Subject: Palletizing robots for our press lines

Hello,

We build hot-press lines for wood-panel mills. At the end of each line, people still lift panels off the press table and stack them. We want a palletizing robot arm to do it, complete with a panel gripper and whatever the arm stands on. The control cabinet is ours. Panels are 2440 x 1220 x 12 mm, weigh 26 kg and always lie flat. We would take 300 sets a year.

The arm must carry 180 kg, gripper included, at 3.2 m reach, because other lines will fit heavier tools to it. Those tools use the ISO 9409-1-160-6-M10 face. With the panel gripper it must place a panel centred 2.4 m from its axis at any height from 150 mm to 1.8 m. It must swing 180 degrees either way, at 90 degrees a second, and come back to within 1 mm.

Floor space is short: the part that stands still, with everything on it, gets 1.4 m square. Mills swap arms with a fork truck, so the arm without its support and gripper may weigh 1.6 t at most.

The halls are full of wood dust, so IP54 please. There is 380 V three-phase, 8 kVA on average, and air at 6 bar. If either fails, the panel must not drop and the arm must stay up. ISO 10218-1 applies.

Mills buy our lines by tender at a fixed price, so we need to stay under 42,000 euros a set. We assume you are set up like others in the trade: assembly and test, welding, paint, sheet work and machining in house, with forges, moulders, foundries, gear cutters, extruders and electronics firms to call on.

Regards,
Purchasing, press lines

---

**A panel that always lies flat**

The load never has to tilt, and that settles the layout. A six-axis arm would do the work, but two of its motors would only keep the tool level, out where every kilogram costs shoulder torque. A gantry keeps level by itself, but its posts would stand all round a circle of 3.2 m radius on a short floor. I choose four driven axes: swing, shoulder, elbow and flange. Two parallelograms of plain rods hold the wrist level, and the price target favours rods over drives.

The lower arm is 1250 mm and the forearm 1350. The shoulder sits 390 ahead of the swing axis and the flange 265 beyond the wrist pivot. The elbow can open to 23 degrees from a straight line, so the longest reach is 390 + 1250 sin 78° + 1350 cos 11° + 265 = 3203 mm.

Height is the next question. The shoulder is 765 above the robot's foot, and the wrist pivot rides 572 above the panel. With the foot on the floor and the panel at 1.8 m, the forearm at its upper limit of 15.5 degrees gets only 2.05 m out. The arm therefore needs raising. A taller iron base would do it, but a stand of square tube is cheaper. At 900 mm high it covers both ends of the range at 2.4 m.

The stand cannot rely on its weight. The swing bearing may pass on 20.6 kN m. Even a foot as wide as the full 1.4 m would resist only 1880 kg x 9.81 x 0.7 m = 12.9 kN m. So the foot is 1040 square and held by twelve M16 anchors.

**What the joints must hold**

Because the wrist stays level, the shoulder feels the payload at the wrist pivot: 180 x 9.81 x 2.55 m = 4.5 kN m. With the arm's own weight I estimate 11 kN m. Through a cycloidal reducer of 183:1 that is 60 N m at the motor, and a 7 kW servo gives 44 continuously. The choice is a bigger motor, a counterweight or a spring. A counterweight adds mass that the swing axis must turn. A gas spring of 16 kN rises to about 25 kN with the lower arm level, on a lever of 232 mm, and takes off 5.8 kN m. The worst left over comes earlier, with the lower arm some 60 degrees forward, where the spring takes off only about 3.5: there 6.9 kN m remain, or 38 N m at the motor before friction.

The elbow carries payload and wrist: (180 + 90) x 9.81 x 1.35 = 3.6 kN m. Its drive is rated 4.9, which leaves 1.3 for the forearm's own weight.

For the swing I estimate 3800 kg m² at full reach. The peak of 7.84 kN m could bring that to 90 degrees a second in 0.8 s.

At the flange, panel, gripper and the geared motor rotor come to at most 65 kg m². Reaching 195 degrees a second in 0.4 s needs 550 N m of the 570 rated.

One motor frame serves the three large axes, which helps the price. The supply sets its winding: 100 degrees a second at the shoulder is 3050 rpm, and at 110 V per 1000 rpm that needs 336 of the 380 V.

The upper levelling rod carries the moment of payload and wrist, about 700 N m with the payload centred under the flange. Its lever is shortest with the forearm raised, 134 mm, so the pull is 5.2 kN. Beside its thread the 38 x 5 tube keeps 427 mm², which then bear 12 N/mm²; pushed, it buckles only at 82 kN. A right-hand and a left-hand thread let a fitter turn the pinned rod until the flange is level. Triangle and wrist turn on the same pairs of taper roller bearings, shimmed to a light preload because of the 1 mm target.

**A full turn with cables inside**

Cables outside the turret would wrap round it, so they rise through a fixed tube of 80 bore in the swing axis. That calls for a hollow reducer, driven from the side by a pinion of 22 teeth on a gear of 98. Below, the harness hangs in a loop of at least 1.6 m, so half a turn twists it by less than 120 degrees a metre. At the flange, hose and cable lie as a spiral in a drum.

A fixed end stop would steal part of the turn. The pin under the turret is 45 across and the stop's post 40, so they meet with centres 42.5 apart. The post therefore slides 47 each way, which frees the full 180 degrees. In a crash the soft pin bends and is renewed. Shoulder and elbow have steel buffers that fold once.

**Castings and the rest**

At 300 a year, patterns pay. Base, turret, lower arm, forearm and wrist are hollow shapes with bearing seats, and welding them from plate would mean many seams and stress relief. They are sand-cast in ductile iron, with 1.5 degrees of draft, 4 mm of stock on machined faces and cored rooms. Walls are 16 mm in the base, 13 in the lower arm and 10 in the forearm. The triangle that links the rods is cast aluminium, since it rides on the elbow. Shafts and pins are turned; the stand's frame and the rods are sawn tube; covers are laser-cut. Motors, reducers, bearings, gas spring, valves and cups are bought.

**Holding the panel when the air fails**

Clamps would need a way under a panel that lies on a stack, so the gripper uses vacuum. Twelve 100 mm cups hang under slotted aluminium profiles, in two crossed circuits. Six cups hold 6 x 265 = 1590 N against the panel's 255 N, so one circuit can carry it. Each circuit has a check valve and a 2 l reservoir, and its release valve rests open to the cups.

**Putting it together**

The stand is welded, and only then is its seat milled and drilled. The base follows, then turret with reducer 1, lower arm, forearm, triangle and wrist. The rods are pinned and set. The gas spring is pinned on empty and filled in place. The harness and gripper come last. To swap an arm, the mill unplugs cables and air hose, undoes eight M20 screws and lifts at two fork pockets on the base; two locating pins put the next one in the same place.

**Against the brief**

- Reach: met, 3203 mm. For this the wrist casting carries the flange 265 mm from the pivot; 260 would give 3198 and miss by 2.
- Payload of 180 kg: to be tested for heat. At the worst pose the shoulder holds 6.9 kN m against a continuous rating of 6.8 after friction. In pauses the brake holds; for the moving cycle the motor's r.m.s. torque must be worked out and, if it is over the rating, a stronger spring or motor fitted.
- Panel at 2.4 m from 150 mm to 1.8 m: met. At 1.8 m the lower arm leans 22 degrees and the forearm droops 19, at 150 mm 76 and 67, within their 90 and 120.
- Swing: met, 180 degrees each way; 90 degrees a second is 2380 rpm of the motor's 3200. At full load and reach the ramps must be lengthened to spare the reducer's bearing. By how much is still to be calculated and put to the buyer; a larger reducer would not fit the base's collar.
- Return within 1 mm: to be tested.
- Standing space: met; everything but the supply lines stays within a square of 1.28 m, 640 mm to each side of the axis.
- Arm mass: met by estimate, 1350 kg of the 1600 allowed.
- Tool face: met, six M10 on a 160 circle round a 100 recess.
- IP54: gaskets and shaft seals are in place; to be tested.
- Supply: to be tested. Lifting at full shoulder speed takes 6.9 x 1.75 = 12 kW plus friction for a moment, so the cycle's average must be added up against the 8 kVA.
- Arm stays up: met. The elbow brake holds 100 x 159 = 15.9 kN m against less than 4.9, and the shoulder's 100 x 183 = 18.3 kN m against 11 even with the gas spring flat. With it flat the motor cannot carry full load continuously, so the spring has a gauge.
- Panel stays on: missed in a long power cut; holding time to be tested. The reservoirs only delay a fall, so my instructions for the buyer's cabinet require this: when the air fails and a vacuum switch reports it, the controller sets the panel down while they hold, and doesn't just stop the arm. In a power cut the ejectors' valves stay open, but the mill's compressor may stop too; the vacuum then lasts only as long as the stored air, and people must keep clear of the panel. So this need is missed until the gripper gets a mechanical catch, or the buyer agrees to standby power for setting the panel down.
- ISO 10218-1: to be assessed. The levelling linkage has no hard stop of its own; a two-channel switch and the brakes guard it. The shoulder's brake can take 24 degrees from full speed, and the linkage jams about 10 past its upper limit, so the switch's inner cam forces a crawl from 15 degrees before that limit, as it does near the lower end. That leaves 15 + 10 = 25 degrees, only one more than the shoulder alone may take, and slows work with the forearm above level. At the lower end the forearm meets the wrist motor 2 degrees past its limit: 15 + 2 = 17 are too few, so there the crawl must begin at least 22 before. How early the crawl must begin, at both ends, is still to be checked with shoulder and elbow braking together.
- Price: not costed yet against the 42,000 euros, which must be done before release. Passive levelling, the shared motor frame and the tube stand serve it.

I hold back the release until the beginning of the crawl is mended and checked, the setting down is tested, and power cut, shoulder torque and price are settled.

design.py (build123d, millimetres) builds the pieces and their assembly, and ends with product, the parts list, where each made piece names the folder of its shop programs. Its other words: bodies: what moves as one, the first standing still; joins: how the copies of a body hold; joints: a tree, each at 0 in the pose drawn; stops: copies that meet at the end of a range; loops: pins that close a linkage; couples: gears, screws, belts and cables; followers: pushed along until they touch; cables: drawn only; order: each copy with the way it comes from, and how far; show: about six seconds of the product at work; stands: false if it is held, hung or bolted down; mounted: what a wall, door or bench holds; pushed: stays until it is moved on; yearly: how many are made in a year; spec: the ratings, loads, sizes and flows of such a product; drives: what moves each axis; tools: tool points with their payload; unit: two parts of one bought reducer or screw; tolerances: datums, sizes and fits that matter, by piece. Part 1 of 5:

FILE: design.py
"""Four-axis palletizing robot, 180 kg at 3.2 m, on a pedestal, with a vacuum gripper for wood panels."""
import math
from bisect import bisect
from collections import defaultdict, namedtuple
from functools import cache
from itertools import accumulate

from build123d import *


# Holes in one face, whose normal points out of the metal. A pitch makes them tapped; sunk is the diameter of a countersink that breaks the edge.
Holes = namedtuple("Holes", "face spots d depth pitch blind reamed flat sunk left_hand", defaults=(0, False, False, False, 0, False))
# A turned piece along z from 0: its outside and its bore as (diameter, up to z), and the z of the shoulders that have a long taper.
Turned = namedtuple("Turned", "outside bore tapers", defaults=((), ()))
# A cycloidal reducer; z runs from its output face to the motor. Bolt rings are (circle, count, thread); seal is the bore of the O-ring in its output face.
Reducer = namedtuple("Reducer", "flange_d body_d carrier_d bore width flange_from flange_to case_ring carrier_ring seal ratio")
Motor = namedtuple("Motor", "square flange body length spigot ring shaft shaft_length key rotor brake cap kg")
# A heavy-duty panel socket: the distance between its screws, and its contacts as (x, columns, rows, diameter).
Socket = namedtuple("Socket", "name at screws contacts")
PITCH = {3: 0.5, 4: 0.7, 5: 0.8, 6: 1, 8: 1.25, 10: 1.5, 12: 1.75, 16: 2, 20: 2.5}
CLEARANCE = {3: 3.4, 4: 4.5, 5: 5.5, 6: 6.6, 8: 9, 10: 11, 12: 13.5, 16: 17.5, 20: 22}


def polar(radius, angle, about=(0, 0)):
    return about[0] + radius * math.cos(math.radians(angle)), about[1] + radius * math.sin(math.radians(angle))


def ring(circle, count, about=(0, 0)):
    return [polar(circle / 2, 360 * (k + 0.5) / count, about) for k in range(count)]


def grid(x, y):
    return [(i * x / 2, j * y / 2) for i, j in ((1, 1), (-1, 1), (-1, -1), (1, -1))]


def oblong(x0, x1, y0, y1, radius):
    return [(x1, y1, radius), (x0, y1, radius), (x0, y0, radius), (x1, y0, radius)]


def top(z, x=0, y=0):
    return Plane((x, y, z), (1, 0, 0), (0, 0, 1))


def under(z, x=0, y=0):
    return Plane((x, y, z), (1, 0, 0), (0, 0, -1))


def side(y, way, x=0, z=0):
    return Plane((x, y, z), (1, 0, 0), (0, way, 0))


def tapped(face, spots, thread, depth, blind=True, pitch=None, sunk=0):
    return Holes(face, spots, thread, depth, pitch or PITCH[thread], blind, sunk=sunk)


def tapped_ring(face, bolts, depth, blind=True):
    return tapped(face, ring(*bolts[:2]), bolts[2], depth, blind)


def clear_ring(face, bolts, depth):
    return Holes(face, ring(*bolts[:2]), CLEARANCE[bolts[2]], depth)


def notch(face, radius, angle):
    """The root of a zero notch, which runs out along x to the rim of the face."""
    return Plane(face.location * Rot(0, 0, angle) * Pos(radius, 0))


MIDDLE = [(0, 0)]
DRAFT = 1.5
STOCK = 4  # on the machined faces of castings
LEAD_IN = 0.8
EDGE_BREAK, PROFILE_BREAK = 0.5, 0.3  # on the cut edges that a hand meets: of plates and tubes, and of the slot profiles
SEAL_TAPER = (2.3, 4)  # high, long: leads a shaft into a lip seal, ISO 6194
# Each axis has a notch in both of its links. At its zero a flat gauge goes into both, and the encoder is set: arm to the front, lower arm upright, forearm level, dowel to the rear.
ZERO_NOTCH = (10, 12, 16)  # wide, deep, long
TOOLING_HOLE = 6.6  # holds a casting on the machine's table
GREASE_THREAD, GREASE_PITCH = 12, 1.5  # DIN 908 plugs

# ---- Axes. The links are drawn in the arm's plane, with z along the joints' axes, toward the levelling rods.
PEDESTAL_HEIGHT = 900
PEDESTAL_TURN = -33
SHOULDER = (-390, 765)  # from axis 1 and the foot
LOWER_ARM, FOREARM = 1250, 1350
WRIST_OUT, WRIST_DOWN = 265, 110
LEAN, DROOP, GRIPPER_TURN = 30, 3, -34
REAR_PIN, FRONT_PIN = (600, 255), (-320, 228)  # the short sides of the two levelling parallelograms
ARCH_PIN = (SHOULDER[0] + REAR_PIN[0], SHOULDER[1] + REAR_PIN[1])
SPRING_FOOT, SPRING_HEAD = (-368, 526), (762, 105)  # on the turret, on the lower arm
ROD_PLANE, SPRING_PLANE, SPRING_SEAT = 195, 325, 280
SWING_RANGE = (PEDESTAL_TURN + 90 - 180, PEDESTAL_TURN + 90 + 180)  # 180 each way from the base's front
SHOULDER_RANGE = (-45 - LEAN, 90 - LEAN)
DROOP_RANGE = (-15.5, 120)  # of the forearm below level; the linkage is free to -26, and the forearm clears the wrist motor to 122
ELBOW_RANGE = (-40, 92)
ELBOW_FOLDED, SHOULDER_OUT = 56.5, 22  # with one axis here, the parallelograms let the other run through all of its range
PANEL_ACROSS = -90 - GRIPPER_TURN  # the flange turns so far before the panel is brought close
ELBOW_ANGLE = 90 + DROOP - LEAN

# ---- Drives
REDUCER_1 = Reducer(440, 375, 320, 138, 138, 68, 103, (410, 12, 16), (270, 12, 16), 230, 35.61)  # size 320C
REDUCER_2 = Reducer(395, 353, 315, 62, 170, 50, 100, (374, 24, 12), (256, 24, 16), 220, 183)  # size 700N
REDUCER_3 = Reducer(325, 284, 253, 62, 138, 55, 90, (304, 24, 12), (216, 18, 16), 180, 159)  # size 500N
REDUCER_4 = Reducer(222, 190, 160, 40, 84, 43, 63, (206, 12, 8), (76, 8, 12), 48, 81)  # size 80E
BIG_MOTOR = Motor(180, 18, 270, 330, 114.3, (200, 4, 12), 35, 79, (10, 8, 50), (110, 125), (156, 60), 92, 36)  # its brake of 100 N m stops the loaded arm, even if the gas spring is flat
SWING_MOTOR = BIG_MOTOR._replace(body=250, length=310, brake=(140, 40), kg=32)  # with a brake of 50 N m, which spares reducer 1
SMALL_MOTOR = Motor(130, 12, 138, 188, 110, (145, 4, 8), 22, 55, (6, 6, 32), (70, 69), (90, 22), 76, 9)
SPIGOT_LENGTH = 8
CRANK_GEAR = 14  # the spur gears stand this far out of a reducer
PILOT_PLAY = 0.04
MODULE, PINION_TEETH, GEAR_TEETH, BACKLASH = 3, 22, 98, 0.12
MOTOR_1_ANGLE = 45
MOTOR_1_AT = polar(MODULE * (PINION_TEETH + GEAR_TEETH) / 2, MOTOR_1_ANGLE)

# ---- The pivots of triangle and wrist: two taper roller bearings 30211, back to back, and two seals 80 x 100 x 10
TAPER_BORE, TAPER_OD, TAPER_WIDTH, TAPER_CONE, TAPER_CUP = 55, 100, 22.75, 21, 18
CONE_GAP, PIVOT_HALF, PIVOT_WAIST, CAGE_ROOM, PIVOT_ABUTMENT, PIVOT_NOSE = 57, 65.5, 74, (88, 6), 68, 45
FIXED_SEAT, SLIDING_SEAT, CUP_SEAT = TAPER_BORE + 0.02, TAPER_BORE - 0.01, TAPER_OD - 0.04  # m6 at the shoulder; h6 under the cone that is set; P7
PIVOT_SEAL = (80, 100, 10)
CONE_BACK = CONE_GAP / 2 + TAPER_CONE
CUP_BACK = CONE_BACK - TAPER_WIDTH
BALL_BORE, BALL_WIDTH = 30, 37  # rod ends M30 x 2

# ---- End stops
# Axis 1: a soft steel pin drags a slider to the end of its housing. It stays straight under the drive's 28 kN; a crash at full speed (4.7 kJ) bends it by 40 degrees, and it is renewed.
STOP_1_RADIUS, SWING_PIN_D, SWING_PIN_SUNK, SWING_PIN_FREE, SWING_PIN_HEAD, SWING_PIN_RING = 280, 45, 75, 71, (74, 6), (60, 3, 6)
# Axes 2 and 3: a peg on the lower arm meets a crash buffer, a steel tube that folds at an even force and is then renewed. With full load and speed, the rotor and the falling weight,
# the shoulder brings 5.2 kJ forward (43 of stroke) and 2.2 kJ backward (18), and the elbow 2.2 kJ (24).
PEG_D, PEG_LENGTH, PEG_SUNK, PEG_BOSS_D, PEG_BOSS_HEIGHT, PEG_THREAD = 50, 140, 66, 88, 102, (12, 22)
BUFFER_D, BUFFER_STUD, SHOULDER_BUFFER, ELBOW_BUFFER = 45, (12, 12), 80, 50
BUFFER_ENDS = 5  # the plates that shut the tube
BUFFER_GAP, BUFFER_AIM = 3, 6  # from the peg at the end of the range; the buffer lies along the peg's way so many degrees later
STOP_2_RADIUS, STOP_2_ANGLE, STOP_2_LEVEL = 247, 12, -29
STOP_3_RADIUS, STOP_3_ANGLE, STOP_3_LEVEL = 212, 232, -14
STOP_2_ENDS = [90 + LEAN + STOP_2_ANGLE + end for end in SHOULDER_RANGE]
STOP_3_ENDS = [STOP_3_ANGLE - ELBOW_ANGLE - end for end in ELBOW_RANGE[::-1]]
SPOT_FACE = 2
# Each buffer stands on a gusset, from which a shelf runs back over the hub's thick wall. Corners are (outward, toward the peg).
STOP_LUG, STOP_LUG_WIDTH = [(31, -36, 14), (31, 0, 6), (-42, 0, 15), (-42, 40, 6), (-62, 40, 6)], 56
STOP_SHELF, CHEEK_SHELF, FOREARM_SHELF = [(28, -34, 14), (28, -1, 10), (-43, -1, 15), (-43, 38, 10), (-75, 38, 10), (-122, -70, 10)], 112, 100
CHEEK_LUG_TOES, FOREARM_LUG_TOE = [(-160, -125), (-136, -176)], (-150, -110)


def stop_faces(radius, level, ends, buffer):
    back = PEG_D / 2 + BUFFER_GAP + buffer - radius * math.sin(math.radians(BUFFER_AIM))
    aims = [(end - way * BUFFER_AIM, way) for end, way in zip(ends, (1, -1))]
    return [Plane((*polar(radius, angle), level), (*polar(1, angle), 0), (*polar(way, angle + 90), 0)).offset(-back) for angle, way in aims]


def peg_tap(mouth):
    return tapped(mouth.offset(-PEG_SUNK), MIDDLE, *PEG_THREAD)


def buffer_seats(faces):
    return [tapped(face, MIDDLE, BUFFER_STUD[0], BUFFER_STUD[1] + 3) for face in faces]


# ---- Base; its front is -y
BASE_FLANGE_D, BASE_FLANGE = 830, 25
DRUM_D, DRUM_TOP, BASE_WALL, BASE_ROOF = 626, 308, 16, 273
LEDGE, LEDGE_FROM_D = 305, 487  # machined, for the slider of the stop
COLLAR_D, COLLAR_TOP = 482, 361
DECK_UNDER, DECK_SEAT, DECK_TOP, DECK_RELIEF_D = 230, 262, 268, 220
BASE_BOX = oblong(-132, 132, 200, 410, 12)
BASE_BOX_TOP, BASE_BOX_FACE, BASE_WINDOW, WINDOW_CORNER = 222, side(400, 1, z=125), (196, 130), 12
BASE_BOX_FLAT = (280, 196)
SLIDER_LINE, BASE_NOTCH = 276, notch(top(COLLAR_TOP), 232, 180)
TUBE_SEAT_D, TUBE_FACE_D, GUIDE_RING = 94, 138, (120, 4, 6)
BASE_HOLES = Holes(top(BASE_FLANGE - SPOT_FACE), [polar(375, a + q) for q in range(0, 360, 90) for a in (30, 60)], 22, BASE_FLANGE - SPOT_FACE)
FORK_FOOT_AT, FORK_SCREW_GAP = 378, 160
FORK_TAPS = tapped(top(BASE_FLANGE), grid(2 * FORK_FOOT_AT, FORK_SCREW_GAP), 16, BASE_FLANGE, blind=False)
DECK_HOLES = clear_ring(under(DECK_UNDER + SPOT_FACE), REDUCER_1.carrier_ring, DECK_SEAT - DECK_UNDER - SPOT_FACE)
STOP_SCREWS = [(-119, 33), (119, 33)]
PLATE_SCREWS = [*grid(226, 156), (0, 78), (0, -78)]
BASE_TOOLING = Holes(top(BASE_FLANGE), ring(790, 4), TOOLING_HOLE, BASE_FLANGE)
LOCATING_HEAD, LOCATING_SHANK = (20, 25), (12, 12)  # a round and a flattened pin DIN 6321 put the base back in its place on the pedestal
BASE_PINS = Holes(top(BASE_FLANGE), BASE_TOOLING.spots[::2], LOCATING_HEAD[0], BASE_FLANGE, reamed=True)
BASE_DRAIN = tapped(under(DECK_UNDER + SPOT_FACE), [(-82, 0)], GREASE_THREAD, DECK_SEAT - DECK_UNDER - SPOT_FACE, False, GREASE_PITCH)
BASE_EARTH = tapped(under(DECK_UNDER + SPOT_FACE, 80, 190), MIDDLE, 6, 14)
BASE_CLIP_ANGLE, BASE_CLIP_RADII = 135, (220, 172)
BASE_CLIP_FACES = [Plane((*polar(radius, BASE_CLIP_ANGLE), DECK_UNDER), (*polar(-1, BASE_CLIP_ANGLE), 0), (0, 0, -1)) for radius in BASE_CLIP_RADII]


def clamp_seats(*faces):
    return [tapped(face, MIDDLE, 8, 16) for face in faces]


def spot_faced(holes, d, depth=SPOT_FACE):
    return Holes(holes.face.offset(depth), holes.spots, d, depth, flat=True), holes


BASE_DRILLED = [*spot_faced(BASE_HOLES, 40), *spot_faced(DECK_HOLES, 28), *spot_faced(BASE_DRAIN, 20), *spot_faced(BASE_EARTH, 20), *clamp_seats(*BASE_CLIP_FACES), FORK_TAPS,
                tapped(top(LEDGE, y=-SLIDER_LINE), STOP_SCREWS, 20, LEDGE - BASE_ROOF, blind=False), tapped(BASE_BOX_FACE, PLATE_SCREWS, 6, 14), tapped_ring(under(DECK_UNDER + SPOT_FACE), GUIDE_RING, 14), BASE_PINS]

# ---- Turret; z from the foot, the arm points to -x, the rods lie at -y. Outlines are (x, z, corner radius).
SKIRT_D, SKIRT_UNDER = 500, DECK_SEAT + REDUCER_1.flange_to
PLATE_UNDER, PLATE_TOP = 435, 468
TURRET_PLATE = oblong(-405, 322, -276, 254, 20)
GEAR_ROOM_D, GEAR_ROOM_TOP, GEAR_HOUSE_D, GEAR_HOUSE_TOP = 324, 506, 356, 542
REDUCER_1_ROOM_TOP, PINION_ROOM_D, PINION_ROOM_UNDER = 420, 100, 440
MOTOR_1_PAD, MOTOR_1_SEAT = 200, 548
TUBE_SEAL, TUBE_HOLE, GEAR_BEARING = (90, 110, 12), 100, (120, 150, 16)  # bore, outside, width
GEAR_BEARING_TOP, TUBE_CAP_SEAT, TUBE_CAP_D = GEAR_ROOM_TOP + GEAR_BEARING[2], GEAR_HOUSE_TOP - SPOT_FACE, 136
TUBE_CAP_SCREWS = [polar(62, angle) for angle in range(0, 360, 90)]
PILOT_LENGTH, FLANGE_ROOM = 30, 7
CHEEK_RADIUS, CHEEK_WIDTH, MOTOR_2_RECESS_D, MOTOR_2_SEAT = 215, 210, 290, 190
CHEEK_FOOT = [(-395, 445, 20), (-128, 445, 20), (-154, 590, 200), (-146, 720, 100), (-230, 800, 20), (-560, 690, 20), (-545, 605, 60)]
CHEEK_POCKET, CHEEK_POCKET_DEPTH = [(-385, 472, 12), (-180, 472, 14), (-180, 680, 8), (-270, 555, 150), (-462, 552, 10)], 175
ARCH_REAR = [(322, 440, 16), (322, 540, 150), (436, 725, 200), (426, 930, 220), (300, 1072, 150), (150, 1102, 66), (134, 990, 60), (238, 890, 150), (232, 670, 250), (145, 520, 60), (145, 440, 16)]
ARCH_POCKET = [(300, 480, 15), (300, 546, 150), (414, 731, 180), (404, 922, 150), (345, 985, 20), (258, 900, 30), (254, 664, 250), (170, 518, 20), (170, 480, 15)]
ARCH_FRONT = [(270, 1030, 20), (175, 1080, 60), (20, 1028, 400), (-155, 860, 400), (-215, 760, 20), (-172, 665, 20), (-62, 838, 300), (110, 915, 130), (232, 850, 90), (270, 790, 12)]
ARCH_SLOT, ARCH_SLOT_WIDTH = [(100, 965, 5), (270, 965, 30), (380, 1110, 5), (100, 1130, 5)], 64
ARCH_NEAR, ARCH_FAR, ARCH_WALL = 280, 110, 22
ARCH_FRONT_THICK, ARCH_FRONT_SLANT, ARCH_FRONT_AT = 52, 27, 138
ARCH_RECESS_D, ARCH_RECESS, ARCH_BORE, ARCH_RING = 120, 266, 40, (92, 6, 8)
LIFTING_PAD = top(SHOULDER[1] + CHEEK_RADIUS + 2, SHOULDER[0], 180)  # over the wall that carries motor 2, clear of the grease room
LIFTING_SINK = 17.5
TURRET_LIFTING = [tapped(LIFTING_PAD, MIDDLE, 16, 30, sunk=LIFTING_SINK), tapped(top(PLATE_TOP), [(284, 130), (100, -246)], 16, PLATE_TOP - PLATE_UNDER, blind=False, sunk=LIFTING_SINK)]  # it hangs level on three eye bolts
SKIRT_NOTCH, CHEEK_NOTCH = notch(under(SKIRT_UNDER), 236, -90), notch(side(0, -1, *SHOULDER), 205, 180)
DATUM_HOLES = Holes(top(PLATE_TOP), [(285, 185), (-380, -175)], 14, PLATE_TOP - PLATE_UNDER)  # bored with the seat of the gear bearing; the seat of motor 1 is measured from them
ARCH_SPOT_FACE = (64, ARCH_FAR - 24, ARCH_FAR + 12)
LUG_SEAT = PLATE_TOP - SPOT_FACE  # the balancer's lug is bolted on, so that the cutter reaches the seat of reducer 2
SPRING_LUG = [(-431, LUG_SEAT, 0), (-206, LUG_SEAT, 0), (-212, 500, 12), (-305, 580, 150), (-400, 612, 60), (-460, 545, 60)]
SPRING_LUG_FAR, SPRING_PIN_D, SPRING_PIN_DEPTH, SPRING_RING = 222, 50, 48, (78, 4, 8)
LUG_MIDDLE, LUG_SCREWS, LUG_FACE = (SPRING_LUG_FAR + SPRING_SEAT - 2) / 2, [(-348, -7), (-306, -7), (-264, -7)], oblong(-430, -196, -300, -218, 9)
LUG_HOLES = Holes(under(PLATE_UNDER + SPOT_FACE, y=-LUG_MIDDLE), LUG_SCREWS, CLEARANCE[16], LUG_SEAT - PLATE_UNDER - SPOT_FACE)
LUG_DOWEL = (16, 40)
LUG_DOWELS = Holes(top(LUG_SEAT, y=-LUG_MIDDLE), [(-378, 0), (-230, 0)], LUG_DOWEL[0], LUG_DOWEL[1] / 2 + 1, blind=True, reamed=True)
DOWEL_VENTS = Holes(top(PLATE_TOP, y=-LUG_MIDDLE), LUG_DOWELS.spots, TOOLING_HOLE, PLATE_TOP - PLATE_UNDER)  # a punch drives the dowels out
LUG_DRILLED = [tapped(under(LUG_SEAT, y=-LUG_MIDDLE), LUG_SCREWS, 16, 24), LUG_DOWELS._replace(face=under(LUG_SEAT, y=-LUG_MIDDLE)), tapped_ring(side(-SPRING_SEAT, -1, *SPRING_FOOT), SPRING_RING, 18)]
SHOULDER_SEAT = 30  # the output face of reducer 2
CASE_2_SEAT = REDUCER_2.flange_to - SHOULDER_SEAT
CHEEK_ROOM = REDUCER_2.width + CRANK_GEAR + 6 - SHOULDER_SEAT
CHEEK_AXIS, SHOULDER_STOPS = Plane.XZ.location * Pos(*SHOULDER), stop_faces(STOP_2_RADIUS, STOP_2_LEVEL, STOP_2_ENDS, SHOULDER_BUFFER)
CHEEK_STOPS = [Plane(CHEEK_AXIS * face.location) for face in SHOULDER_STOPS]
SWING_PIN_SEAT, SWING_BOSS_D = top(PLATE_UNDER + SWING_PIN_SUNK, STOP_1_RADIUS), 82
TURRET_CLIP_FACE = Plane((-20, -240, PLATE_TOP), (0, 1, 0), (0, 0, 1))
TURRET_FILL = tapped(top(GEAR_HOUSE_TOP - SPOT_FACE), [(-15, 140)], GREASE_THREAD, GEAR_HOUSE_TOP - GEAR_ROOM_TOP - SPOT_FACE, False, GREASE_PITCH)
CHEEK_PORTS = tapped(side(MOTOR_2_SEAT, 1, *SHOULDER), [(0, 118), (0, -118)], GREASE_THREAD, MOTOR_2_SEAT - CHEEK_ROOM, False, GREASE_PITCH)
BRACKET_FOOT, BRACKET_PAD, BRACKET_SCREWS = top(476, -76, 218), (60, 56), [(-13, 4), (13, 4)]
TURRET_TOOLING = [Holes(top(PLATE_TOP), [(290, 220), (290, -60), (-340, -150), (-300, -60)], TOOLING_HOLE, PLATE_TOP - PLATE_UNDER),
                  Holes(side(-ARCH_NEAR, -1), [(340, 800), (290, 620)], TOOLING_HOLE, ARCH_WALL),
                  Holes(side(CHEEK_WIDTH - 6, 1, -200, 575), MIDDLE, TOOLING_HOLE, CHEEK_WIDTH - 6 - CHEEK_POCKET_DEPTH)]
TURRET_DRILLED = [tapped_ring(under(SKIRT_UNDER), REDUCER_1.case_ring, 30), tapped_ring(top(MOTOR_1_SEAT, *MOTOR_1_AT), BIG_MOTOR.ring, 20),
                  tapped_ring(side(CASE_2_SEAT, -1, *SHOULDER), REDUCER_2.case_ring, 24), tapped_ring(side(MOTOR_2_SEAT, 1, *SHOULDER), BIG_MOTOR.ring, 20),
                  tapped_ring(side(-ARCH_RECESS, -1, *ARCH_PIN), ARCH_RING, 16), *spot_faced(LUG_HOLES, 28), LUG_DOWELS, *TURRET_LIFTING,
                  tapped_ring(SWING_PIN_SEAT, SWING_PIN_RING, 12), *clamp_seats(TURRET_CLIP_FACE), *spot_faced(TURRET_FILL, 20), CHEEK_PORTS, tapped(BRACKET_FOOT, BRACKET_SCREWS, 8, 18), *buffer_seats(CHEEK_STOPS),
                  tapped(top(TUBE_CAP_SEAT), TUBE_CAP_SCREWS, 6, 10)]

# ---- Lower arm; x from the shoulder, y forward. Rows are (x, y0, y1, z0, z1, fullness).
ARM_PARTING, ARM_WALL, ARM_BEVEL = 108, 13, 48
ARM_ROWS = [(0, -182, 184, 26, 199, 4.5), (110, -157, 221, 25, 201, 4.5), (210, -109, 238, 25, 202, 4.5), (340, -66, 237, 26, 201, 4), (510, -36, 229, 29, 198, 4),
            (690, -20, 221, 33, 193, 4), (840, -25, 215, 36, 186, 4), (950, -48, 209, 38, 178, 4), (1060, -90, 199, 39, 170, 4.5), (1170, -134, 180, 40, 166, 4.5), (1250, -152, 154, 41, 164, 4.5)]
ARM_ROOM, HUB_WALL = (120, 1145), 16
ARM_CORE_HOLES, ARM_CORE_HOLE_D = (370, 700), 64
SHOULDER_HUB, SHOULDER_RECESS_D, SHOULDER_FLOOR = (195, 20, 205), 344, 72  # radius, from, to
DOME_D, DOME_TOP, DOME_WALL = 132, 100, 18
ELBOW_HUB, ELBOW_RECESS_D, ELBOW_FLOOR, ELBOW_SEAT = (165, 35, 170), 278, 85, 45
SHOULDER_RELIEF, ELBOW_WEB = 16, (49, 66)
CASE_RELIEF, CASE_RELIEF_ROOM = 3, 8  # the hubs are faced back, so that they turn 4 from the reducers' cases
ROD_RELIEF = [(-230, 172, 0), (-115, 172, 150), (10, 206, 0), (-230, 206, 0)]  # (y, z): the hub's back is lower, so that the rear rod passes over it while the buffer is crushed
ARM_NOTCHES = [notch(under(SHOULDER_HUB[1]), 181, -90), notch(under(ELBOW_HUB[1], LOWER_ARM), 151, 0)]
ARM_LIFTING = [tapped(Plane((*polar(radius, angle, (x, 0)), 135), (0, 0, 1), (*polar(1, angle), 0)), MIDDLE, 12, 28, blind=False)
               for x, radius, angle in ((0, SHOULDER_HUB[0], -128), (LOWER_ARM, ELBOW_HUB[0], -60))]  # for two eye bolts
ARM_BRACE_TAPS = [tapped(top(SHOULDER_FLOOR), [polar(148, -135)], 12, 20), tapped(top(ELBOW_HUB[2], LOWER_ARM), [polar(148, 95)], 10, 16)]  # for the transport braces
AXLE_FLANGE_D, AXLE_SEAT, AXLE_RING = 160, 82, (128, 8, 12)
SPRING_BOSS_D = 122
ARM_CLIPS = [((123, -160), -52), ((505, -44), -83), ((880, -39), -100)]  # place, way they face
CLIP_BOSS_D = 30
ARM_CLIP_FACES = [Plane((*at, ARM_PARTING), (0, 0, 1), (*polar(1, way), 0)) for at, way in ARM_CLIPS]
COUNTERBORE_D = 26
SHOULDER_HOLES = clear_ring(top(SHOULDER_SEAT + 30), REDUCER_2.carrier_ring, 30)
ELBOW_HOLES = clear_ring(top(ELBOW_SEAT + 30, LOWER_ARM), REDUCER_3.carrier_ring, 30)
ARM_PEGS = [under(SHOULDER_HUB[1], *polar(STOP_2_RADIUS, STOP_2_ANGLE)), under(ELBOW_HUB[1], *polar(STOP_3_RADIUS, STOP_3_ANGLE, (LOWER_ARM, 0)))]
DOME_PORT = tapped(top(DOME_TOP - SPOT_FACE), MIDDLE, GREASE_THREAD, DOME_WALL - SPOT_FACE, False, GREASE_PITCH)
WEB_PLUGS = tapped(top(ELBOW_WEB[1], LOWER_ARM), ring(40, 3), 8, ELBOW_WEB[1] - ELBOW_WEB[0], False, 1)  # they close the tooling holes against the grease
ARM_TOOLING = [Holes(top(DOME_TOP), MIDDLE, TOOLING_HOLE, DOME_WALL), WEB_PLUGS._replace(d=TOOLING_HOLE, pitch=0)]
ARM_DRILLED = [*spot_faced(SHOULDER_HOLES, COUNTERBORE_D, SHOULDER_FLOOR - SHOULDER_SEAT - 30), *spot_faced(ELBOW_HOLES, COUNTERBORE_D, ELBOW_FLOOR - ELBOW_SEAT - 30),
               *map(peg_tap, ARM_PEGS), WEB_PLUGS, *spot_faced(DOME_PORT, 20), tapped_ring(top(AXLE_SEAT, LOWER_ARM), AXLE_RING, 20),
               tapped_ring(top(SPRING_SEAT, *SPRING_HEAD), SPRING_RING, 18), *clamp_seats(*ARM_CLIP_FACES), *ARM_LIFTING, *ARM_BRACE_TAPS]

# ---- Forearm; x from the elbow, y downward
FOREARM_PARTING, FOREARM_WALL = -22, 10
FOREARM_ROWS = [(0, -166, 166, -138, 22, 4), (120, -166, 146, -138, 23, 4), (250, -150, 121, -130, 24, 4), (440, -122, 93, -114, 24, 4), (660, -98, 67, -96, 26, 4),
                (870, -80, 54, -80, 37, 4), (1090, -67, 50, -68, 53, 4), (1250, -62, 53, -62, 60, 4), (1350, -58, 58, -60, 60, 4)]
FOREARM_ROOM = (150, 1274)
FOREARM_HUB, MOTOR_3_RECESS_D, MOTOR_3_SEAT = (180, -152, 28), 262, -142
FOREARM_TIP_RADIUS = 67
CASE_3_SEAT = ELBOW_SEAT - REDUCER_3.flange_to
FOREARM_HUB_ROOM = ELBOW_SEAT - REDUCER_3.width - CRANK_GEAR - 5
PORT_PAD_D, PORT_PAD_THICK, PORT_D, PORT_RING = 100, 24, 64, (80, 4, 6)
FOREARM_PORTS = [under(-134, 300, -10), side(-86, -1, 955, FOREARM_PARTING)]  # the front one is set back, so that the wrist motor clears it
# Two ribs inside feed the ports' pads as the casting freezes: one on the floor, from the hub, and one on the side wall, from the tip
FLOOR_RIB, FLOOR_RIB_TOP = [(140, -70, 0), (360, -70, 58), (360, 56, 58), (140, 56, 0)], -104
SIDE_RIB, SIDE_RIB_WIDTH = [(970, -90, 0), (1290, -90, 0), (1290, -36, 0), (970, -52, 0)], 32
FOREARM_GREASE = tapped(under(MOTOR_3_SEAT), [(0, 112), (0, -112)], GREASE_THREAD, FOREARM_HUB_ROOM - MOTOR_3_SEAT, False, GREASE_PITCH)
FOREARM_TOOLING = [Holes(face, MIDDLE, TOOLING_HOLE, 32) for face in (top(25, 215), top(61, 1230), under(-135, 215), under(-64, 1230))]
FOREARM_STOPS = stop_faces(STOP_3_RADIUS, STOP_3_LEVEL, STOP_3_ENDS, ELBOW_BUFFER)
FOREARM_NOTCH, FOREARM_CLIP_FACE = notch(top(FOREARM_HUB[2]), 169, -90), under(-146, 220, 40)
FOREARM_LIFTING = tapped(side(-FOREARM_HUB[0], -1, z=-100), MIDDLE, 12, 24)  # for an eye bolt, with a sling round the slim end
# Two cams on the forearm's tip, milled in one set-up with the pivot's bore, work a double switch in the wrist, whatever shoulder and elbow add up to
# The inner one opens a slow zone at both ends: there the safety controller drops the brakes above 10 degrees a second. At the upper end the shoulder alone may then run 24 - 15 = 9 degrees past the range, just short of where the linkage jams. Whether the zone is long enough at both ends, with shoulder and elbow braking together, is still to be checked. The outer one cuts the drives just past each end.
LIMIT_ANGLE, LIMIT_PAST, SLOW_ZONE = 195, 0.5, 15
LIMIT_SWITCH, LIMIT_ROLLER, ROLLER_LEVELS = (42, 30, 30), (12, 5, 39), (9, 21)  # the rollers: diameter, width, from the middle of the case
LIMIT_TRIP, LIMIT_PRESSED, LIMIT_TRAVEL = 2, 4, 6
CAM_BASE, CAM_CREST, CAM_ENDS, CAM_RUN_OUT, CAM_CUTTER, CAM_FLOORS = 62, 72, (-133, 68), 8, 14, (-55, -43)
ROLLER_AT = CAM_CREST - LIMIT_PRESSED + LIMIT_ROLLER[0] / 2
CAM_RAMP = math.degrees(math.acos(CAM_BASE / CAM_CREST))  # a straight flank, tangent to the base circle
CAM_LEAD = math.degrees(math.acos((CAM_BASE + LIMIT_ROLLER[0] / 2) / (ROLLER_AT + LIMIT_TRIP)))
CAMS = [(LIMIT_ANGLE - 180 - DROOP_RANGE[1] - past + CAM_LEAD, LIMIT_ANGLE - 180 - DROOP_RANGE[0] + past - CAM_LEAD) for past in (LIMIT_PAST, -SLOW_ZONE)]  # the ends of their base circles
FOREARM_DRILLED = [tapped_ring(top(CASE_3_SEAT), REDUCER_3.case_ring, 24), tapped_ring(under(MOTOR_3_SEAT), BIG_MOTOR.ring, 20), FOREARM_GREASE,
                   *(tapped_ring(face, PORT_RING, 12) for face in FOREARM_PORTS), *buffer_seats(FOREARM_STOPS), *clamp_seats(FOREARM_CLIP_FACE), FOREARM_LIFTING]

# ---- Elbow triangle; from the elbow
TRIANGLE = [(654, 297, 55), (346, 373, 1800), (-110, 373, 950), (-370, 264, 50), (-370, 182, 50), (-205, 126, 180), (-58, -114, 88), (54, -114, 88), (178, 130, 200), (654, 201, 55)]
TRIANGLE_WINDOW = [(330, 255, 20), (190, 322, 480), (-60, 316, 500), (-220, 250, 35), (-212, 185, 42), (-50, 130, 380), (322, 220, 20)]
TRIANGLE_FAR, TRIANGLE_NEAR, TRIANGLE_HUB_D, TRIANGLE_PIVOT = 227, 270, 160, 183.5  # the corners of the rods' lock nuts pass 5 behind it
TRIANGLE_RECESS_D, PIN_RECESS_D, PIN_GRIP, PIN_BOSS_D = 112, 68, 36, 56
TRIANGLE_TOOLING = Holes(top(TRIANGLE_NEAR), [(480, 250), (-150, 110), (150, 140)], TOOLING_HOLE, TRIANGLE_NEAR - TRIANGLE_FAR)

# ---- Wrist; from its pivot, y up
WRIST_SIDE = [(68, -66, 64), (68, 66, 64), (-120, 62, 260), (-262, 172, 110), (-278, 278, 42), (-360, 278, 42), (-404, 140, 200), (-385, 20, 200), (-335, -66, 30)]
WRIST_EAR = [(66, -63, 59), (66, 63, 59), (-230, 40, 10), (-230, -56, 10)]
WRIST_SIDE_FROM, WRIST_SIDE_TO, EAR_INSIDE, EAR_OUTSIDE = 118, 146, 70, 112
WRIST_DRUM_D, WRIST_DRUM, WRIST_NOSE_D, WRIST_NOSE = 258, (-60, 45), 224, -73
WRIST_ROOM_D, WRIST_SEAT_D, CARRIER_4_FACE, MOTOR_4_SEAT = 230, 226, -78, 42
CASE_4_SEAT = CARRIER_4_FACE + REDUCER_4.flange_from
WRIST_SHAFT_RING, WRIST_PIN_RECESS_D = (100, 6, 8), 58
WRIST_TOOLING = [Holes(top(WRIST_SIDE_TO), [(-370, 75), (-300, 75), (-230, 75), (-335, 140)], TOOLING_HOLE, WRIST_SIDE_TO - WRIST_SIDE_FROM),
                 *(Holes(side(way * 62, way), [(-120, 90), (-120, -90)], TOOLING_HOLE, 62) for way in (1, -1))]
WRIST_CLIP_FACE, EAR_CLIP_FACE = under(-132, -WRIST_OUT), Plane((-50, 66, -90), (0, 0, 1), (0, 1, 0))
WRIST_NOTCH = notch(under(-WRIST_NOSE_D / 2, -WRIST_OUT), 1 - WRIST_DRUM[0], 90)
LIMIT_SEAT = Plane((*polar(ROLLER_AT + LIMIT_ROLLER[2], LIMIT_ANGLE), -EAR_INSIDE), (*polar(1, LIMIT_ANGLE), 0), (0, 0, 1))
LIMIT_HOLES = Holes(Plane(LIMIT_SEAT.location * under(EAR_INSIDE + SPOT_FACE - EAR_OUTSIDE).location), [(-12, 10), (-12, -10)], 6, EAR_OUTSIDE - SPOT_FACE - EAR_INSIDE)  # wide, so that the switch is set to its cam
LIMIT_TAPS, LIMIT_LEAD = tapped(under(0), LIMIT_HOLES.spots, 4, 14), side(-LIMIT_SWITCH[1] / 2, -1, z=LIMIT_SWITCH[2] / 2)
WRIST_DRILLED = [tapped(WRIST_CLIP_FACE, MIDDLE, 8, 20, blind=False), tapped_ring(side(CASE_4_SEAT, 1, -WRIST_OUT), REDUCER_4.case_ring, 18), tapped_ring(under(-EAR_OUTSIDE), WRIST_SHAFT_RING, 18),
                 *clamp_seats(EAR_CLIP_FACE), LIMIT_HOLES]

# ---- Pedestal
PEDESTAL_WIDTH, PEDESTAL_TUBE, LEG_TUBE = 880, (80, 80, 8, 12), (80, 80, 10, 15)  # a tube is (wide, high, wall, corner)
PEDESTAL_PLATE, PEDESTAL_TOP, PEDESTAL_SEAT_D = 25, 22, 862  # the seat of the base and its connector box is milled flat after welding, and then drilled
PEDESTAL_HATCH = Holes(under(0), MIDDLE, 480, PEDESTAL_TOP)
HATCH_D, HATCH_RING = 530, (505, 12, 6)  # its cover shuts the room behind the base's sockets
HATCH_TAPS = tapped_ring(under(0), HATCH_RING, 12)
FOOT_WIDTH, FOOT_OPENING, FOOT_THICK, FOOT_CORNER = 1040, 700, 15, 10
LEG_AT = (PEDESTAL_WIDTH - PEDESTAL_TUBE[0]) / 2
LEG_LENGTH, RAIL_LENGTH = PEDESTAL_HEIGHT - PEDESTAL_TOP - FOOT_THICK, PEDESTAL_WIDTH - 2 * PEDESTAL_TUBE[0]
PEDESTAL_TAPS = tapped(top(PEDESTAL_TOP), BASE_HOLES.spots, 20, PEDESTAL_TOP, blind=False)
PEDESTAL_SINKS = Holes(under(0), BASE_HOLES.spots, 17, 3, sunk=21.5)  # where the taps come through
PEDESTAL_PINS = Holes(top(PEDESTAL_TOP), BASE_PINS.spots, LOCATING_SHANK[0], PEDESTAL_TOP, reamed=True)
PEDESTAL_TOOLING = Holes(top(PEDESTAL_PLATE), grid(660, 660), TOOLING_HOLE, PEDESTAL_PLATE)
FOOT_TOOLING = Holes(top(FOOT_THICK), grid(2 * LEG_AT, 2 * LEG_AT), TOOLING_HOLE, FOOT_THICK)  # inside the legs
ANCHOR_HOLES = Holes(top(FOOT_THICK), [*grid(964, 600), *grid(600, 964), *(polar(482, a) for a in range(0, 360, 90))], 18, FOOT_THICK)
VENT = Holes(side(PEDESTAL_TUBE[1] / 2, 1, z=300), MIDDLE, 6, PEDESTAL_TUBE[2])  # lets the air out in welding
LEG_VENT = VENT._replace(depth=LEG_TUBE[2])
RECEIVER_D, RECEIVER_LENGTH, RECEIVER_AXIS, RECEIVER_FEET = 300, 660, 185, 640
RECEIVER_HOLES = Holes(top(6), [(RECEIVER_FEET / 2, 0), (-RECEIVER_FEET / 2, 0)], CLEARANCE[8], 6)
RECEIVER_INLET, RECEIVER_OUTLET, SAFETY_VALVE, RECEIVER_DRAIN = (Plane((x, 0, RECEIVER_AXIS), (1, 0, 0), (0, *polar(1, angle))).offset(RECEIVER_D / 2 + 25)
                                                                 for x, angle in ((150, 30), (0, 30), (-150, 90), (0, -65)))
RECEIVER_TAPS = tapped(side(PEDESTAL_TUBE[1] / 2, 1, z=RAIL_LENGTH / 2), [(0, RECEIVER_FEET / 2), (0, -RECEIVER_FEET / 2)], 8, PEDESTAL_TUBE[2], blind=False)

# ---- On the base
FORK_TUBE, FORK_LENGTH, FORK_LEVEL, FORK_FOOT = (200, 100, 8, 12), 300, 115, (60, 80, 220)
BAR_CORNER, CONNECTOR_CORNER = 2, 8
FORK_FOOT_HOLES = Holes(side(FORK_FOOT[1] / 2, 1, z=FORK_FOOT[2] / 2), [(0, FORK_SCREW_GAP / 2), (0, -FORK_SCREW_GAP / 2)], CLEARANCE[16], FORK_FOOT[1])
STOP_HALF = [(102, -31, 12), (142, 10, 12), (142, 56, 12), (110, 56, 12), (52, 31, 60)]
STOP_OUTLINE, STOP_HEIGHT, STOP_SCREW_SEAT = STOP_HALF + [(-x, y, r) for x, y, r in STOP_HALF[::-1]], 55, 34
SLIDER_FOOT, SLIDER_POST, SLIDER_TRAVEL, STOP_CORNER = (80, 44, 20), (40, 32, 85), 47, 7  # the foot runs in grease
STOP_CUSHION, CUSHION_GIVE = (10, 30, 19), 2  # it only quietens the slider; then the post bears on the end of the slot
STOP_POCKET = (SLIDER_FOOT[0] + 2 * (SLIDER_TRAVEL + STOP_CUSHION[0]), SLIDER_FOOT[1] + 0.6, SLIDER_FOOT[2] + 0.5)
STOP_SLOT = (SLIDER_POST[0] + 2 * (SLIDER_TRAVEL + CUSHION_GIVE), SLIDER_POST[1] + 1)
STOP_HOUSING_HOLES = Holes(top(STOP_SCREW_SEAT), STOP_SCREWS, CLEARANCE[20], STOP_SCREW_SEAT)
STOP_DRILLED = spot_faced(STOP_HOUSING_HOLES, 33, STOP_HEIGHT - STOP_SCREW_SEAT)
CONNECTOR_PLATE, GASKET_THICK, GASKET_SQUEEZED = (246, 176, 6), 3, 2.4
# Size 16B with three modules of 4 x 40 A for the phases and one of 8 x 16 A for the brakes; size 10B with 42 contacts for 18 encoder, 8 switch and 10 gripper lines. Neither plug fits the other socket.
BASE_SOCKETS = [Socket("Power socket", (-36, 30), 103, [(-22.5, 2, 2, 4), (-7.5, 2, 2, 4), (7.5, 2, 2, 4), (22.5, 2, 4, 2.5)]), Socket("Signal socket", (-36, -30), 83, [(0, 7, 6, 1.6)])]
SOCKET_WIDTH, SOCKET_SCREW_GAP, SOCKET_FLANGE, SOCKET_HEIGHT, SOCKET_DEPTH = 44, 32, 5, 29, 18
AIR_INLET_AT, AIR_INLET_REACH, EARTH_AT = (62, 28), 22, (62, -28)
CONNECTOR_HOLES = [Holes(top(CONNECTOR_PLATE[2]), PLATE_SCREWS, CLEARANCE[6], CONNECTOR_PLATE[2])]
SOCKET_TAPS = tapped(top(CONNECTOR_PLATE[2]), [(socket.at[0] + u, socket.at[1] + v) for socket in BASE_SOCKETS for u, v in grid(socket.screws, SOCKET_SCREW_GAP)], 4, CONNECTOR_PLATE[2], blind=False)
AIR_INLET_TAP = tapped(top(CONNECTOR_PLATE[2]), [AIR_INLET_AT], 20, CONNECTOR_PLATE[2], False, 1)
EARTH_TAP = tapped(top(CONNECTOR_PLATE[2]), [EARTH_AT], 6, CONNECTOR_PLATE[2], blind=False)

# ---- Gears of axis 1 and the cable tube
TUBE_LENGTH = 330
CABLE_TUBE = Turned([(100, 8), (TUBE_SEAT_D + 0.09, 34), (TUBE_SEAL[0], TUBE_LENGTH)], [(80, TUBE_LENGTH)], [TUBE_LENGTH])
CABLE_GUIDE, GUIDE_MOUTH = Turned([(TUBE_FACE_D - 2, 24)], [(100.4, 8.2), (76, 24)]), 14  # its rounded mouth keeps the lines off the tube's lower rim
GUIDE_HOLES = clear_ring(top(CABLE_GUIDE.outside[0][1]), GUIDE_RING, CABLE_GUIDE.outside[0][1])
CABLE_SEAL, CABLE_SEAL_AT = (80, 30), 22  # it turns with the turret, shuts the tube, and grips the lines clear of its rim
TUBE_CAP = Turned([(TUBE_CAP_D, 6), (104, CABLE_SEAL_AT + CABLE_SEAL[1])], [(94, 18), (74, CABLE_SEAL_AT), (CABLE_SEAL[0], CABLE_SEAL_AT + CABLE_SEAL[1])])
TUBE_CAP_HOLES = Holes(top(TUBE_CAP.outside[0][1]), TUBE_CAP_SCREWS, CLEARANCE[6], TUBE_CAP.outside[0][1])
GEAR_UNDER, GEAR_WIDTH, GEAR_WEB, GEAR_BORE, GEAR_RING = 472, 28, 16, 126, (158, 6, 8)
GEAR = Turned([(MODULE * (GEAR_TEETH + 2), GEAR_WIDTH)], [(GEAR_BORE, GEAR_WEB), (250, GEAR_WIDTH)])
GEAR_HOLES = clear_ring(top(GEAR_WEB), GEAR_RING, GEAR_WEB)
SLEEVE_TAPS = tapped_ring(top(GEAR_UNDER - DECK_SEAT), GEAR_RING, 16, blind=False)
SHAFT_SHOULDER = SPIGOT_LENGTH + 2
PINION_WIDTH, PINION_LENGTH = 35, BIG_MOTOR.shaft_length - SHAFT_SHOULDER + 1
PINION = Turned([(MODULE * (PINION_TEETH + 2), PINION_WIDTH), (54, PINION_LENGTH)], [(BIG_MOTOR.shaft, PINION_LENGTH)])
KEY_SUNK = {10: (5, 3.3), 6: (3.5, 2.8)}  # DIN 6885, by width: in the shaft, in the hub
INPUT_GEAR_END = 11

# ---- Shafts, pins and caps
SLIP = 0.03
END_WASHER = (46, CLEARANCE[12], 6)
STOP_PEG = Turned([(PEG_D - SLIP, PEG_LENGTH)], [(CLEARANCE[12], PEG_LENGTH - 18), (20, PEG_LENGTH)])
SWING_PIN = Turned([SWING_PIN_HEAD, (SWING_PIN_D - 0.1, SWING_PIN_HEAD[1] + SWING_PIN_SUNK + SWING_PIN_FREE)])
AXLE_ABUTMENT = TRIANGLE_PIVOT - CONE_BACK - AXLE_SEAT
AXLE_FLANGE, SHAFT_FLANGE, ARCH_FLANGE, SPRING_FLANGE, PIN_HEAD = 18, 12, 6, 10, 8
AXLE_PILOT = AXLE_FLANGE_D - 0.1  # e7
AXLE_NOSE, SHAFT_NOSE, ABUTMENT_STEP = 6, 51, 3  # the noses centre the caps


def pivot_shaft(flange, land_d, abutment, nose):
    land, cap = abutment - ABUTMENT_STEP, abutment + 2 * CONE_BACK
    return Turned([flange, (land_d, land), (PIVOT_ABUTMENT, abutment), (FIXED_SEAT, abutment + TAPER_CONE), (SLIDING_SEAT, cap - 1), (PIVOT_NOSE - SLIP, cap + nose)], tapers=[land, cap - 1])


# Shim rings DIN 988 between two spacers set the preload. Before the seals go in, the end play is measured on a mandrel with a pack of 2; then a pack of 0.8 to 1.9, in steps of 0.05, draws the pair 0.05 tight.
# Spacers and shims pass through a pressed cup, and the housing's waist keeps them in line until the shaft comes.
SHIM = (72, 56, 1)
SPACER_LENGTH = (CONE_GAP - SHIM[2]) / 2
SPACER = Turned([(SHIM[0], 12), (66, SPACER_LENGTH)], [(TAPER_BORE + 0.2, SPACER_LENGTH)])
ELBOW_AXLE = pivot_shaft((AXLE_PILOT, AXLE_FLANGE), PIVOT_SEAL[0], AXLE_ABUTMENT, AXLE_NOSE)
ELBOW_CAP = Turned([(PIVOT_ABUTMENT, ABUTMENT_STEP), (PIVOT_SEAL[0], 18), (98, 35)], [(PIVOT_NOSE, AXLE_NOSE + 1), (CLEARANCE[16], 16), (28, 35)], [ABUTMENT_STEP])
ELBOW_COVER, ELBOW_COVER_RING = (108, 36, 2), (86, 8, 4)
SHAFT_ABUTMENT = SHAFT_FLANGE + EAR_OUTSIDE - CONE_BACK
WRIST_SHAFT = pivot_shaft((116, SHAFT_FLANGE), PIVOT_SEAL[0] - SLIP, SHAFT_ABUTMENT, SHAFT_NOSE)
WRIST_CAP = Turned([(PIVOT_ABUTMENT, ABUTMENT_STEP), (PIVOT_SEAL[0] - SLIP, WRIST_SIDE_TO - CONE_BACK)],
                   [(PIVOT_NOSE, SHAFT_NOSE + 1), (CLEARANCE[16], 72), (30, WRIST_SIDE_TO - CONE_BACK)], [ABUTMENT_STEP])
BALL_FAR, BALL_NEAR = ROD_PLANE - BALL_WIDTH / 2, ROD_PLANE + BALL_WIDTH / 2
ROD_PIN = Turned([(52, PIN_HEAD), (BALL_BORE - SLIP, PIN_HEAD + PIN_GRIP + BALL_WIDTH - 1)])
ARCH_SLEEVE_END = ARCH_FAR + 4
ARCH_ROD_PIN = Turned([(112, ARCH_FLANGE), (ARCH_BORE - SLIP, ARCH_FLANGE + ARCH_RECESS - BALL_NEAR), (BALL_BORE - SLIP, ARCH_FLANGE + ARCH_RECESS - ARCH_SLEEVE_END - 1)])
ARCH_SLEEVE = Turned([(ARCH_BORE - SLIP, BALL_FAR - ARCH_SLEEVE_END)], [(BALL_BORE, BALL_FAR - ARCH_SLEEVE_END)])
EYE_BEARING = (40, 80, 28)  # BS2-2208-2RS
SPRING_ABUTMENT = SPRING_PIN_DEPTH + SPRING_PLANE - EYE_BEARING[2] / 2 - SPRING_SEAT

SPRING_PIN = Turned([(SPRING_PIN_D - SLIP, SPRING_PIN_DEPTH), (98, SPRING_PIN_DEPTH + SPRING_FLANGE), (49, SPRING_ABUTMENT), (EYE_BEARING[0], SPRING_ABUTMENT + EYE_BEARING[2] - 1)])


def length(piece):
    return piece.outside[-1][1]


def end_tap(piece, thread):
    return tapped(top(length(piece)), MIDDLE, thread, 2 * thread - 2)


AXLE_HOLES = clear_ring(top(AXLE_FLANGE), AXLE_RING, AXLE_FLANGE)
ELBOW_CAP_TAPS, ELBOW_COVER_HOLES = tapped_ring(top(length(ELBOW_CAP)), ELBOW_COVER_RING, 8), clear_ring(top(ELBOW_COVER[2]), ELBOW_COVER_RING, ELBOW_COVER[2])
SWING_PIN_HOLES = clear_ring(under(0), SWING_PIN_RING, SWING_PIN_HEAD[1])
WRIST_SHAFT_HOLES = clear_ring(under(0), WRIST_SHAFT_RING, SHAFT_FLANGE)
# The cap's screw passes through the nose and takes hold under the cone: it is long enough to keep its preload.
NOSE_HOLE = Holes(top(length(WRIST_SHAFT)), MIDDLE, CLEARANCE[16], SHAFT_NOSE, blind=True)
NOSE_TAP = tapped(NOSE_HOLE.face.offset(-NOSE_HOLE.depth), MIDDLE, 16, 32)
ARCH_PIN_HOLES = clear_ring(under(0), ARCH_RING, ARCH_FLANGE)
SPRING_PIN_HOLES = clear_ring(top(SPRING_PIN_DEPTH + SPRING_FLANGE), SPRING_RING, SPRING_FLANGE)

# ---- Axis 4
ADAPTER_UNDER = CARRIER_4_FACE + REDUCER_4.flange_to
ADAPTER_HEIGHT, ADAPTER_WEB = MOTOR_4_SEAT - ADAPTER_UNDER, 20
ADAPTER = Turned([(REDUCER_4.flange_d, ADAPTER_HEIGHT)], [(REDUCER_4.body_d, ADAPTER_HEIGHT - ADAPTER_WEB), (SMALL_MOTOR.spigot, ADAPTER_HEIGHT)])
ADAPTER_HOLES = clear_ring(top(ADAPTER_HEIGHT), REDUCER_4.case_ring, ADAPTER_HEIGHT)
ADAPTER_TAPS = tapped_ring(top(ADAPTER_HEIGHT), SMALL_MOTOR.ring, 13.5)
ADAPTER_PORTS = tapped(top(ADAPTER_HEIGHT), [(80, 0), (-80, 0)], GREASE_THREAD, ADAPTER_WEB, False, GREASE_PITCH)
FLANGE_THICK, FLANGE_RECESS, FLANGE_RING = WRIST_DOWN + CARRIER_4_FACE, (100, 20), (160, 6, 10)  # ISO 9409-1-160-6-M10
TOOL_FLANGE = Turned([(200, FLANGE_THICK), (186, FLANGE_THICK + 7)], [FLANGE_RECESS, (0, FLANGE_THICK), (REDUCER_4.carrier_d, FLANGE_THICK + 7)])
FLANGE_TAPS = tapped_ring(under(0), FLANGE_RING, 18)
FLANGE_HOLES = clear_ring(under(FLANGE_RECESS[1]), REDUCER_4.carrier_ring, FLANGE_THICK - FLANGE_RECESS[1])
FLANGE_DRAIN = tapped(under(FLANGE_RECESS[1]), MIDDLE, GREASE_THREAD, FLANGE_THICK - FLANGE_RECESS[1], False, GREASE_PITCH)  # reducer 4 drains here, through the gripper's hub
DOWEL = (10, 24)
FLANGE_DOWEL = Holes(under(0), [(FLANGE_RING[0] / 2, 0)], DOWEL[0], 14, blind=True, reamed=True)
FLANGE_NOTCH = notch(top(length(TOOL_FLANGE)), 88, 90)

# ---- Levelling rods and gas spring
ROD_TUBE, ROD_TUBE_FROM, ROD_THREAD, ROD_PITCH, ROD_NUT = (38, 5), 67, 30, 2, (46, 15)
ROD_END = (70, 25, 50.8, 44, 110)  # eye, its width, ball, thread from, to
EYE_RADIUS, EYE_NECK, EYE_REACH, EYE_THICK, EYE_SHOULDER_D, EYE_BLEND = 62, 72, 122, 46, 70, 20
CIRCLIP_GROOVE = (83.5, 2.65)  # DIN 472
EYE_SEAT = (EYE_THICK - EYE_BEARING[2]) / 2
SPRING_STUD = (24, 2, 35)
EYE_TAP = tapped(side(EYE_REACH, 1, z=EYE_THICK / 2), MIDDLE, SPRING_STUD[0], SPRING_STUD[2] + 3, pitch=SPRING_STUD[1])
EYE_SLIT, PINCH_SCREWS = (2, 32), [(24, 108), (-24, 108)]  # wide, deep; the neck is pinched on the gas spring's stud
EYE_JAW = (EYE_THICK - EYE_SLIT[0]) / 2
PINCH_HOLES, PINCH_TAPS = Holes(top(EYE_THICK), PINCH_SCREWS, CLEARANCE[8], EYE_JAW), tapped(under(0), [(x, -y) for x, y in PINCH_SCREWS], 8, EYE_JAW, blind=False)
BARREL_D, BARREL_LENGTH, BARREL_BORE, PISTON_ROD_D, PISTON, BARREL_GLAND = 64, 478, 52, 40, 30, 40
SPRING_STROKE = (-235, 35)  # with room for the stroke of the shoulder's buffer
GUARD_TUBE, GUARD_LENGTH = (76, 3), 335
GUARD_CAP = Turned([(GUARD_TUBE[0], 6), (GUARD_TUBE[0] - 2 * GUARD_TUBE[1] - 0.2, 20)], [(24.5, 20)])

# ---- Harness but for its run along the arm
PORT_COVER = (96, 40, 2)  # in two halves, which close round the harness once its plugs are through
PORT_COVER_HOLES, PORT_COVER_GAP = Holes(top(PORT_COVER[2]), ring(*PORT_RING[:2])[:2], CLEARANCE[6], PORT_COVER[2]), 0.4
CONDUIT_D, HOSE_D, CLAMP_HEIGHT, HOSE_BESIDE = 34, 10, 26, 26
SHEET, BOX_LIP, COVER_SHEET = 2, 22, 3
HATCH_HOLES = clear_ring(top(COVER_SHEET), HATCH_RING, COVER_SHEET)
CLINCH_NUT, WASHER, LARGE_WASHER, SEALING_RING, BONDED_SEAL = (5.4, 7.9, 2), (16, 8.4, 1.6), (12, 4.3, 1.6), (16, 12.2, 1.5), (11, 6.2, 1)
TOOTHED_WASHER = (11, 6.4, 0.7)
JUNCTION_BOX, VALVE_BOX = (138, 160, 64), (180, 260, 120)
JUNCTION_WALL, JUNCTION_CORNER, JUNCTION_RIM, RIM_CORNER, SOCKET_WALL = 5, 8, (158, 180, 7), 12, 9
JUNCTION_ROOM = oblong(JUNCTION_WALL - JUNCTION_BOX[0] / 2, JUNCTION_BOX[0] / 2 - JUNCTION_WALL, SOCKET_WALL - JUNCTION_BOX[1] / 2, JUNCTION_BOX[1] / 2 - JUNCTION_WALL, 4)
LID_HOLES = Holes(top(COVER_SHEET), [*grid(140, 162), (0, 83), (0, -83), (72, 0), (-72, 0)], CLEARANCE[4], COVER_SHEET)
BOARD, BOARD_SCREWS, STANDOFF, BOARD_AT = (110, 76, 1.6), grid(100, 66), 8, 14
BOARD_HOLES, BOARD_CORNER = Holes(top(BOARD[2]), BOARD_SCREWS, 3.2, BOARD[2]), 5
CELL_AT = (-6, 17)
CELL_PEGS = Holes(top(BOARD[2], *CELL_AT), [(2.75, 6), (49.23, -6)], 2.64, BOARD[2])  # Keystone 2460, for a cell of size AA
BOARD_PLUGS = [(20 * k, -22) for k in range(-2, 3)]
BOX_FIXING, VALVE_BOX_FIXING = [(0, -48), (0, 44)], [(-30, 80), (-30, -80)]
SOCKET_FACE, SOCKET_FLAT = side(3 - JUNCTION_BOX[1] / 2, -1, z=30), (JUNCTION_RIM[0], 38)
TRUNK_TAP, ENCODER_TAPS = (tapped(SOCKET_FACE, [(x, 0) for x in row], size, SOCKET_WALL - 1, False, 1.5) for size, row in ((25, [-44]), (16, [-15, 7, 29, 51])))
BOARD_TAPS = tapped(top(JUNCTION_WALL + STANDOFF, y=BOARD_AT), BOARD_SCREWS, 3, 8)
VALVE_BLOCK, VALVE_AT = (60, 110, 30), 60
VALVE_NUTS = Holes(top(SHEET, VALVE_AT), [(24, 48), (-24, -48)], CLINCH_NUT[0], SHEET)
BRACKET_SHEET, BRACKET_BEND, BRACKET_WIDTH, BRACKET_BOX_AT = 10, 12, 48, 266
BRACKET = [(-38, 325), (-38, 0), (26, 0)]
BRACKET_HOLES = Holes(top(BRACKET_SHEET), BRACKET_SCREWS, CLEARANCE[8], BRACKET_SHEET)
BRACKET_FACE = Plane((0, BRACKET[0][0] + BRACKET_SHEET, BRACKET_BOX_AT), (-1, 0, 0), (0, 1, 0))
BRACKET_TAPS = tapped(BRACKET_FACE, BOX_FIXING, 6, BRACKET_SHEET, blind=False)


def box_fold(size):
    y, z = size[1] / 2, size[2]
    return [(BOX_LIP - y, z), (-y, z), (-y, 0), (y, 0), (y, z), (y - BOX_LIP, z)]


def lid_fold(size):
    y, z = size[0] / 2 + 2 * SHEET, size[2] + SHEET
    return [(-y, z), (-y, 0), (y, 0), (y, z)]


def lid_nuts(size):
    return Holes(top(size[2]), grid(size[0] - 30, size[1] - 28), CLINCH_NUT[0], SHEET)


def lid_holes(size):
    return Holes(under(0), grid(size[1] - 28, size[0] - 30), 5, SHEET)


JUNCTION_HOLES = Holes(top(JUNCTION_WALL), BOX_FIXING, CLEARANCE[6], JUNCTION_WALL)
JUNCTION_DRILLED = [JUNCTION_HOLES, TRUNK_TAP, ENCODER_TAPS, BOARD_TAPS, tapped(top(JUNCTION_BOX[2]), LID_HOLES.spots, 4, JUNCTION_RIM[2], blind=False)]
VALVE_BOX_WALLS = [side(way * VALVE_BOX[1] / 2, way, VALVE_AT, 34) for way in (1, -1)]
VALVE_BOX_HOLES = [Holes(top(SHEET), VALVE_BOX_FIXING, CLEARANCE[8], SHEET), *(Holes(wall, MIDDLE, PORT_COVER[1], SHEET) for wall in VALVE_BOX_WALLS)]

# ---- Gripper; from the tool face, x along the panel
PANEL, PANEL_DOWN = (2440, 1220, 12), 462
GRIP_HUB_HEIGHT, GRIP_SPIGOT = 35, 6
